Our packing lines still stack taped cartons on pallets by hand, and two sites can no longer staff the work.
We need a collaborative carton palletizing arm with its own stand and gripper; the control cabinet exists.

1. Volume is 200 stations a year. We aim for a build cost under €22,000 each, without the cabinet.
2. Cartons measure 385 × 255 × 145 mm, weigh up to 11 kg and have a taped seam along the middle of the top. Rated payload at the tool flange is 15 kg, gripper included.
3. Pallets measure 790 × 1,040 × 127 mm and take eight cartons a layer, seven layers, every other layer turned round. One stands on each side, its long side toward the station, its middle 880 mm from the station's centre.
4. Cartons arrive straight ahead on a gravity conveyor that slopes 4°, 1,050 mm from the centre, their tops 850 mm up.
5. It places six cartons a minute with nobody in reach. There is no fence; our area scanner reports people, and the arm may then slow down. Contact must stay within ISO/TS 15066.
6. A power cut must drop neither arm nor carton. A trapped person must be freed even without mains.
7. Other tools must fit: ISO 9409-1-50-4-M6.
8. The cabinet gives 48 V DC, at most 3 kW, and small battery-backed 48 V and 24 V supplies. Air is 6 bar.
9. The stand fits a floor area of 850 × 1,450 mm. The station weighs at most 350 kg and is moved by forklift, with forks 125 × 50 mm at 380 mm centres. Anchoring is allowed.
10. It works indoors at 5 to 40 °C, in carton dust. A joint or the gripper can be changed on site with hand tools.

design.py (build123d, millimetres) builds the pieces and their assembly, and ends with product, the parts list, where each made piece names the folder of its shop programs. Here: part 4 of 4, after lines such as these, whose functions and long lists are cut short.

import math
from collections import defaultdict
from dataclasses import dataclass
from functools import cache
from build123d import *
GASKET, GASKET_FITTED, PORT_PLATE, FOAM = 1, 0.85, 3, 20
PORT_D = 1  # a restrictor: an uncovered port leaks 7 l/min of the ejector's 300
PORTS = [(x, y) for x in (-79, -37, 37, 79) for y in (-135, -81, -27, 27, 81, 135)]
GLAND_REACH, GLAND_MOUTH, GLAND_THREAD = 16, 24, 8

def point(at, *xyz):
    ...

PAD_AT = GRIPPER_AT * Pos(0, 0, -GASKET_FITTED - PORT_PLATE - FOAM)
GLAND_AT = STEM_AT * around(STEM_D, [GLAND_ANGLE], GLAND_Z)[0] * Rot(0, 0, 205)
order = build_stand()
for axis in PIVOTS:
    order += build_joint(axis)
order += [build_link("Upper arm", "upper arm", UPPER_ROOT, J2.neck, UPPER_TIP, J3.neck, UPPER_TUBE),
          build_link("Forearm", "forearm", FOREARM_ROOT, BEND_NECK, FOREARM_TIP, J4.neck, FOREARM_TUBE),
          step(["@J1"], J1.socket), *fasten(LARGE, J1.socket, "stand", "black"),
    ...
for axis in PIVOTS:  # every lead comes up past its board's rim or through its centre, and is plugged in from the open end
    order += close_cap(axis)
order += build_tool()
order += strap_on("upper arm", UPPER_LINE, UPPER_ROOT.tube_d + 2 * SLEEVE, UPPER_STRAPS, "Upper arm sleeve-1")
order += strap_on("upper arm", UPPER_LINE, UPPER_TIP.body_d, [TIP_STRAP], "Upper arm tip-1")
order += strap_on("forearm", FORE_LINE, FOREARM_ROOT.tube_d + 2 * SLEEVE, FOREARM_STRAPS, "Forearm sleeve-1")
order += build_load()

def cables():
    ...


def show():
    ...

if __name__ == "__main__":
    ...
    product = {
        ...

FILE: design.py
        # Supply: 48 V PELV, 60 A peak, from the cabinet to the base connector. The cabinet holds this rail's 32 A breaker, its two contactors and its braking resistor,
        #   and earths the arm through the connector's shell. The controller plans each move so that the six drives together stay under these 2.9 kW.
        # The rail runs from board to board on the red and the black wire: 4 mm2 silicone and XT60 plugs up to J3; behind the 20 A fuse on J3's board, 1.5 mm2 PTFE and XT30 plugs.
        # The yellow bus cable carries CAN, terminated in the cabinet and in the plug of the tool socket's lead, and four lines from the cabinet's auxiliary supply.
        #   That supply has a battery, and a 1 A fuse for each core. None of these lines meets the motors' rail, so a braking motor cannot keep them up.
        #   LOGIC, 48 V 0.2 A, never switched: each board steps it down to 3.3 V, 0.3 A for its controller, current amplifiers, CAN transceiver and encoder reader.
        #   STO, 48 V 0.1 A: the only source of each board's 12 V, 50 mA for its gate drivers.
        #   BRAKE, on two cores, 48 V 1.6 A for 0.2 s, then 24 V 0.8 A: the only source of the brakes, and of the gate drivers' enable inputs.
        #   TOOL, 24 V 1 A, with one IO-Link core: both end in the socket on J6, which the foam gripper leaves free.
        # Stop button, category 1: the drives brake the arm for 0.5 s at most, then both channels of the safety relay open STO, BRAKE and the contactors.
        #   Either line alone blocks every bridge, and the brakes close whatever the boards' controllers do. Encoders, CAN and vacuum stay alive.
        # Mains failure: a relay in the cabinet opens BRAKE at once, for the battery would keep the brakes open.
        # To free a person, with or without mains: a hold-to-run button on the cabinet closes BRAKE alone, and the joint chosen there opens its brake;
        #   J2 and J3 open theirs in pulses, and so sink slowly.
        # Motors: each board's three-phase bridge, orange wires; peak 55 A at J1 and J2 and 30 A at J3 on 4 mm2, 11 A at J4 to J6 on 0.75 mm2.
        #   Their thermistors, white lead, and one at each bridge go to the board's controller, which lowers the current when they are hot.
        # Brakes: each board's low-side switch, with a suppressor diode that closes them fast, blue lead. Motor and output encoders: the board's serial input, grey lead.
        # Ejector valve, blow-off and vacuum switch: 24 V 0.15 A and the cabinet's inputs and outputs, by the ejector's own M12 plug. The valve is open without current,
        #   and a check valve holds the vacuum if the air fails. Air: 6 bar from the regulator, blue line. Vacuum: the black hose.
        "cables": cables(),
        "order": order,
        "show": show(),
        "beside": ["Pallet-1"],  # the pallet stands on the floor by itself; the station stands free too, but needs its four anchors for full speed
        "spec": {"grams": 282000, "volts": 48, "watts": 3000, "mates": [["Tool flange-1", "PCD 50"]],
                 # The suction path, from the pad to the hose; its 0.7 bar is a vacuum, of which porous board leaves 0.3
                 "flows": [{"of": "air", "bar": 0.7, "in": point(PAD_AT, *PORTS[0], FOAM / 2), "out": point(GLAND_AT, GLAND_MOUTH - 3, 0, GLAND_REACH), "bore": 0.8 * PORT_D}]},
    }
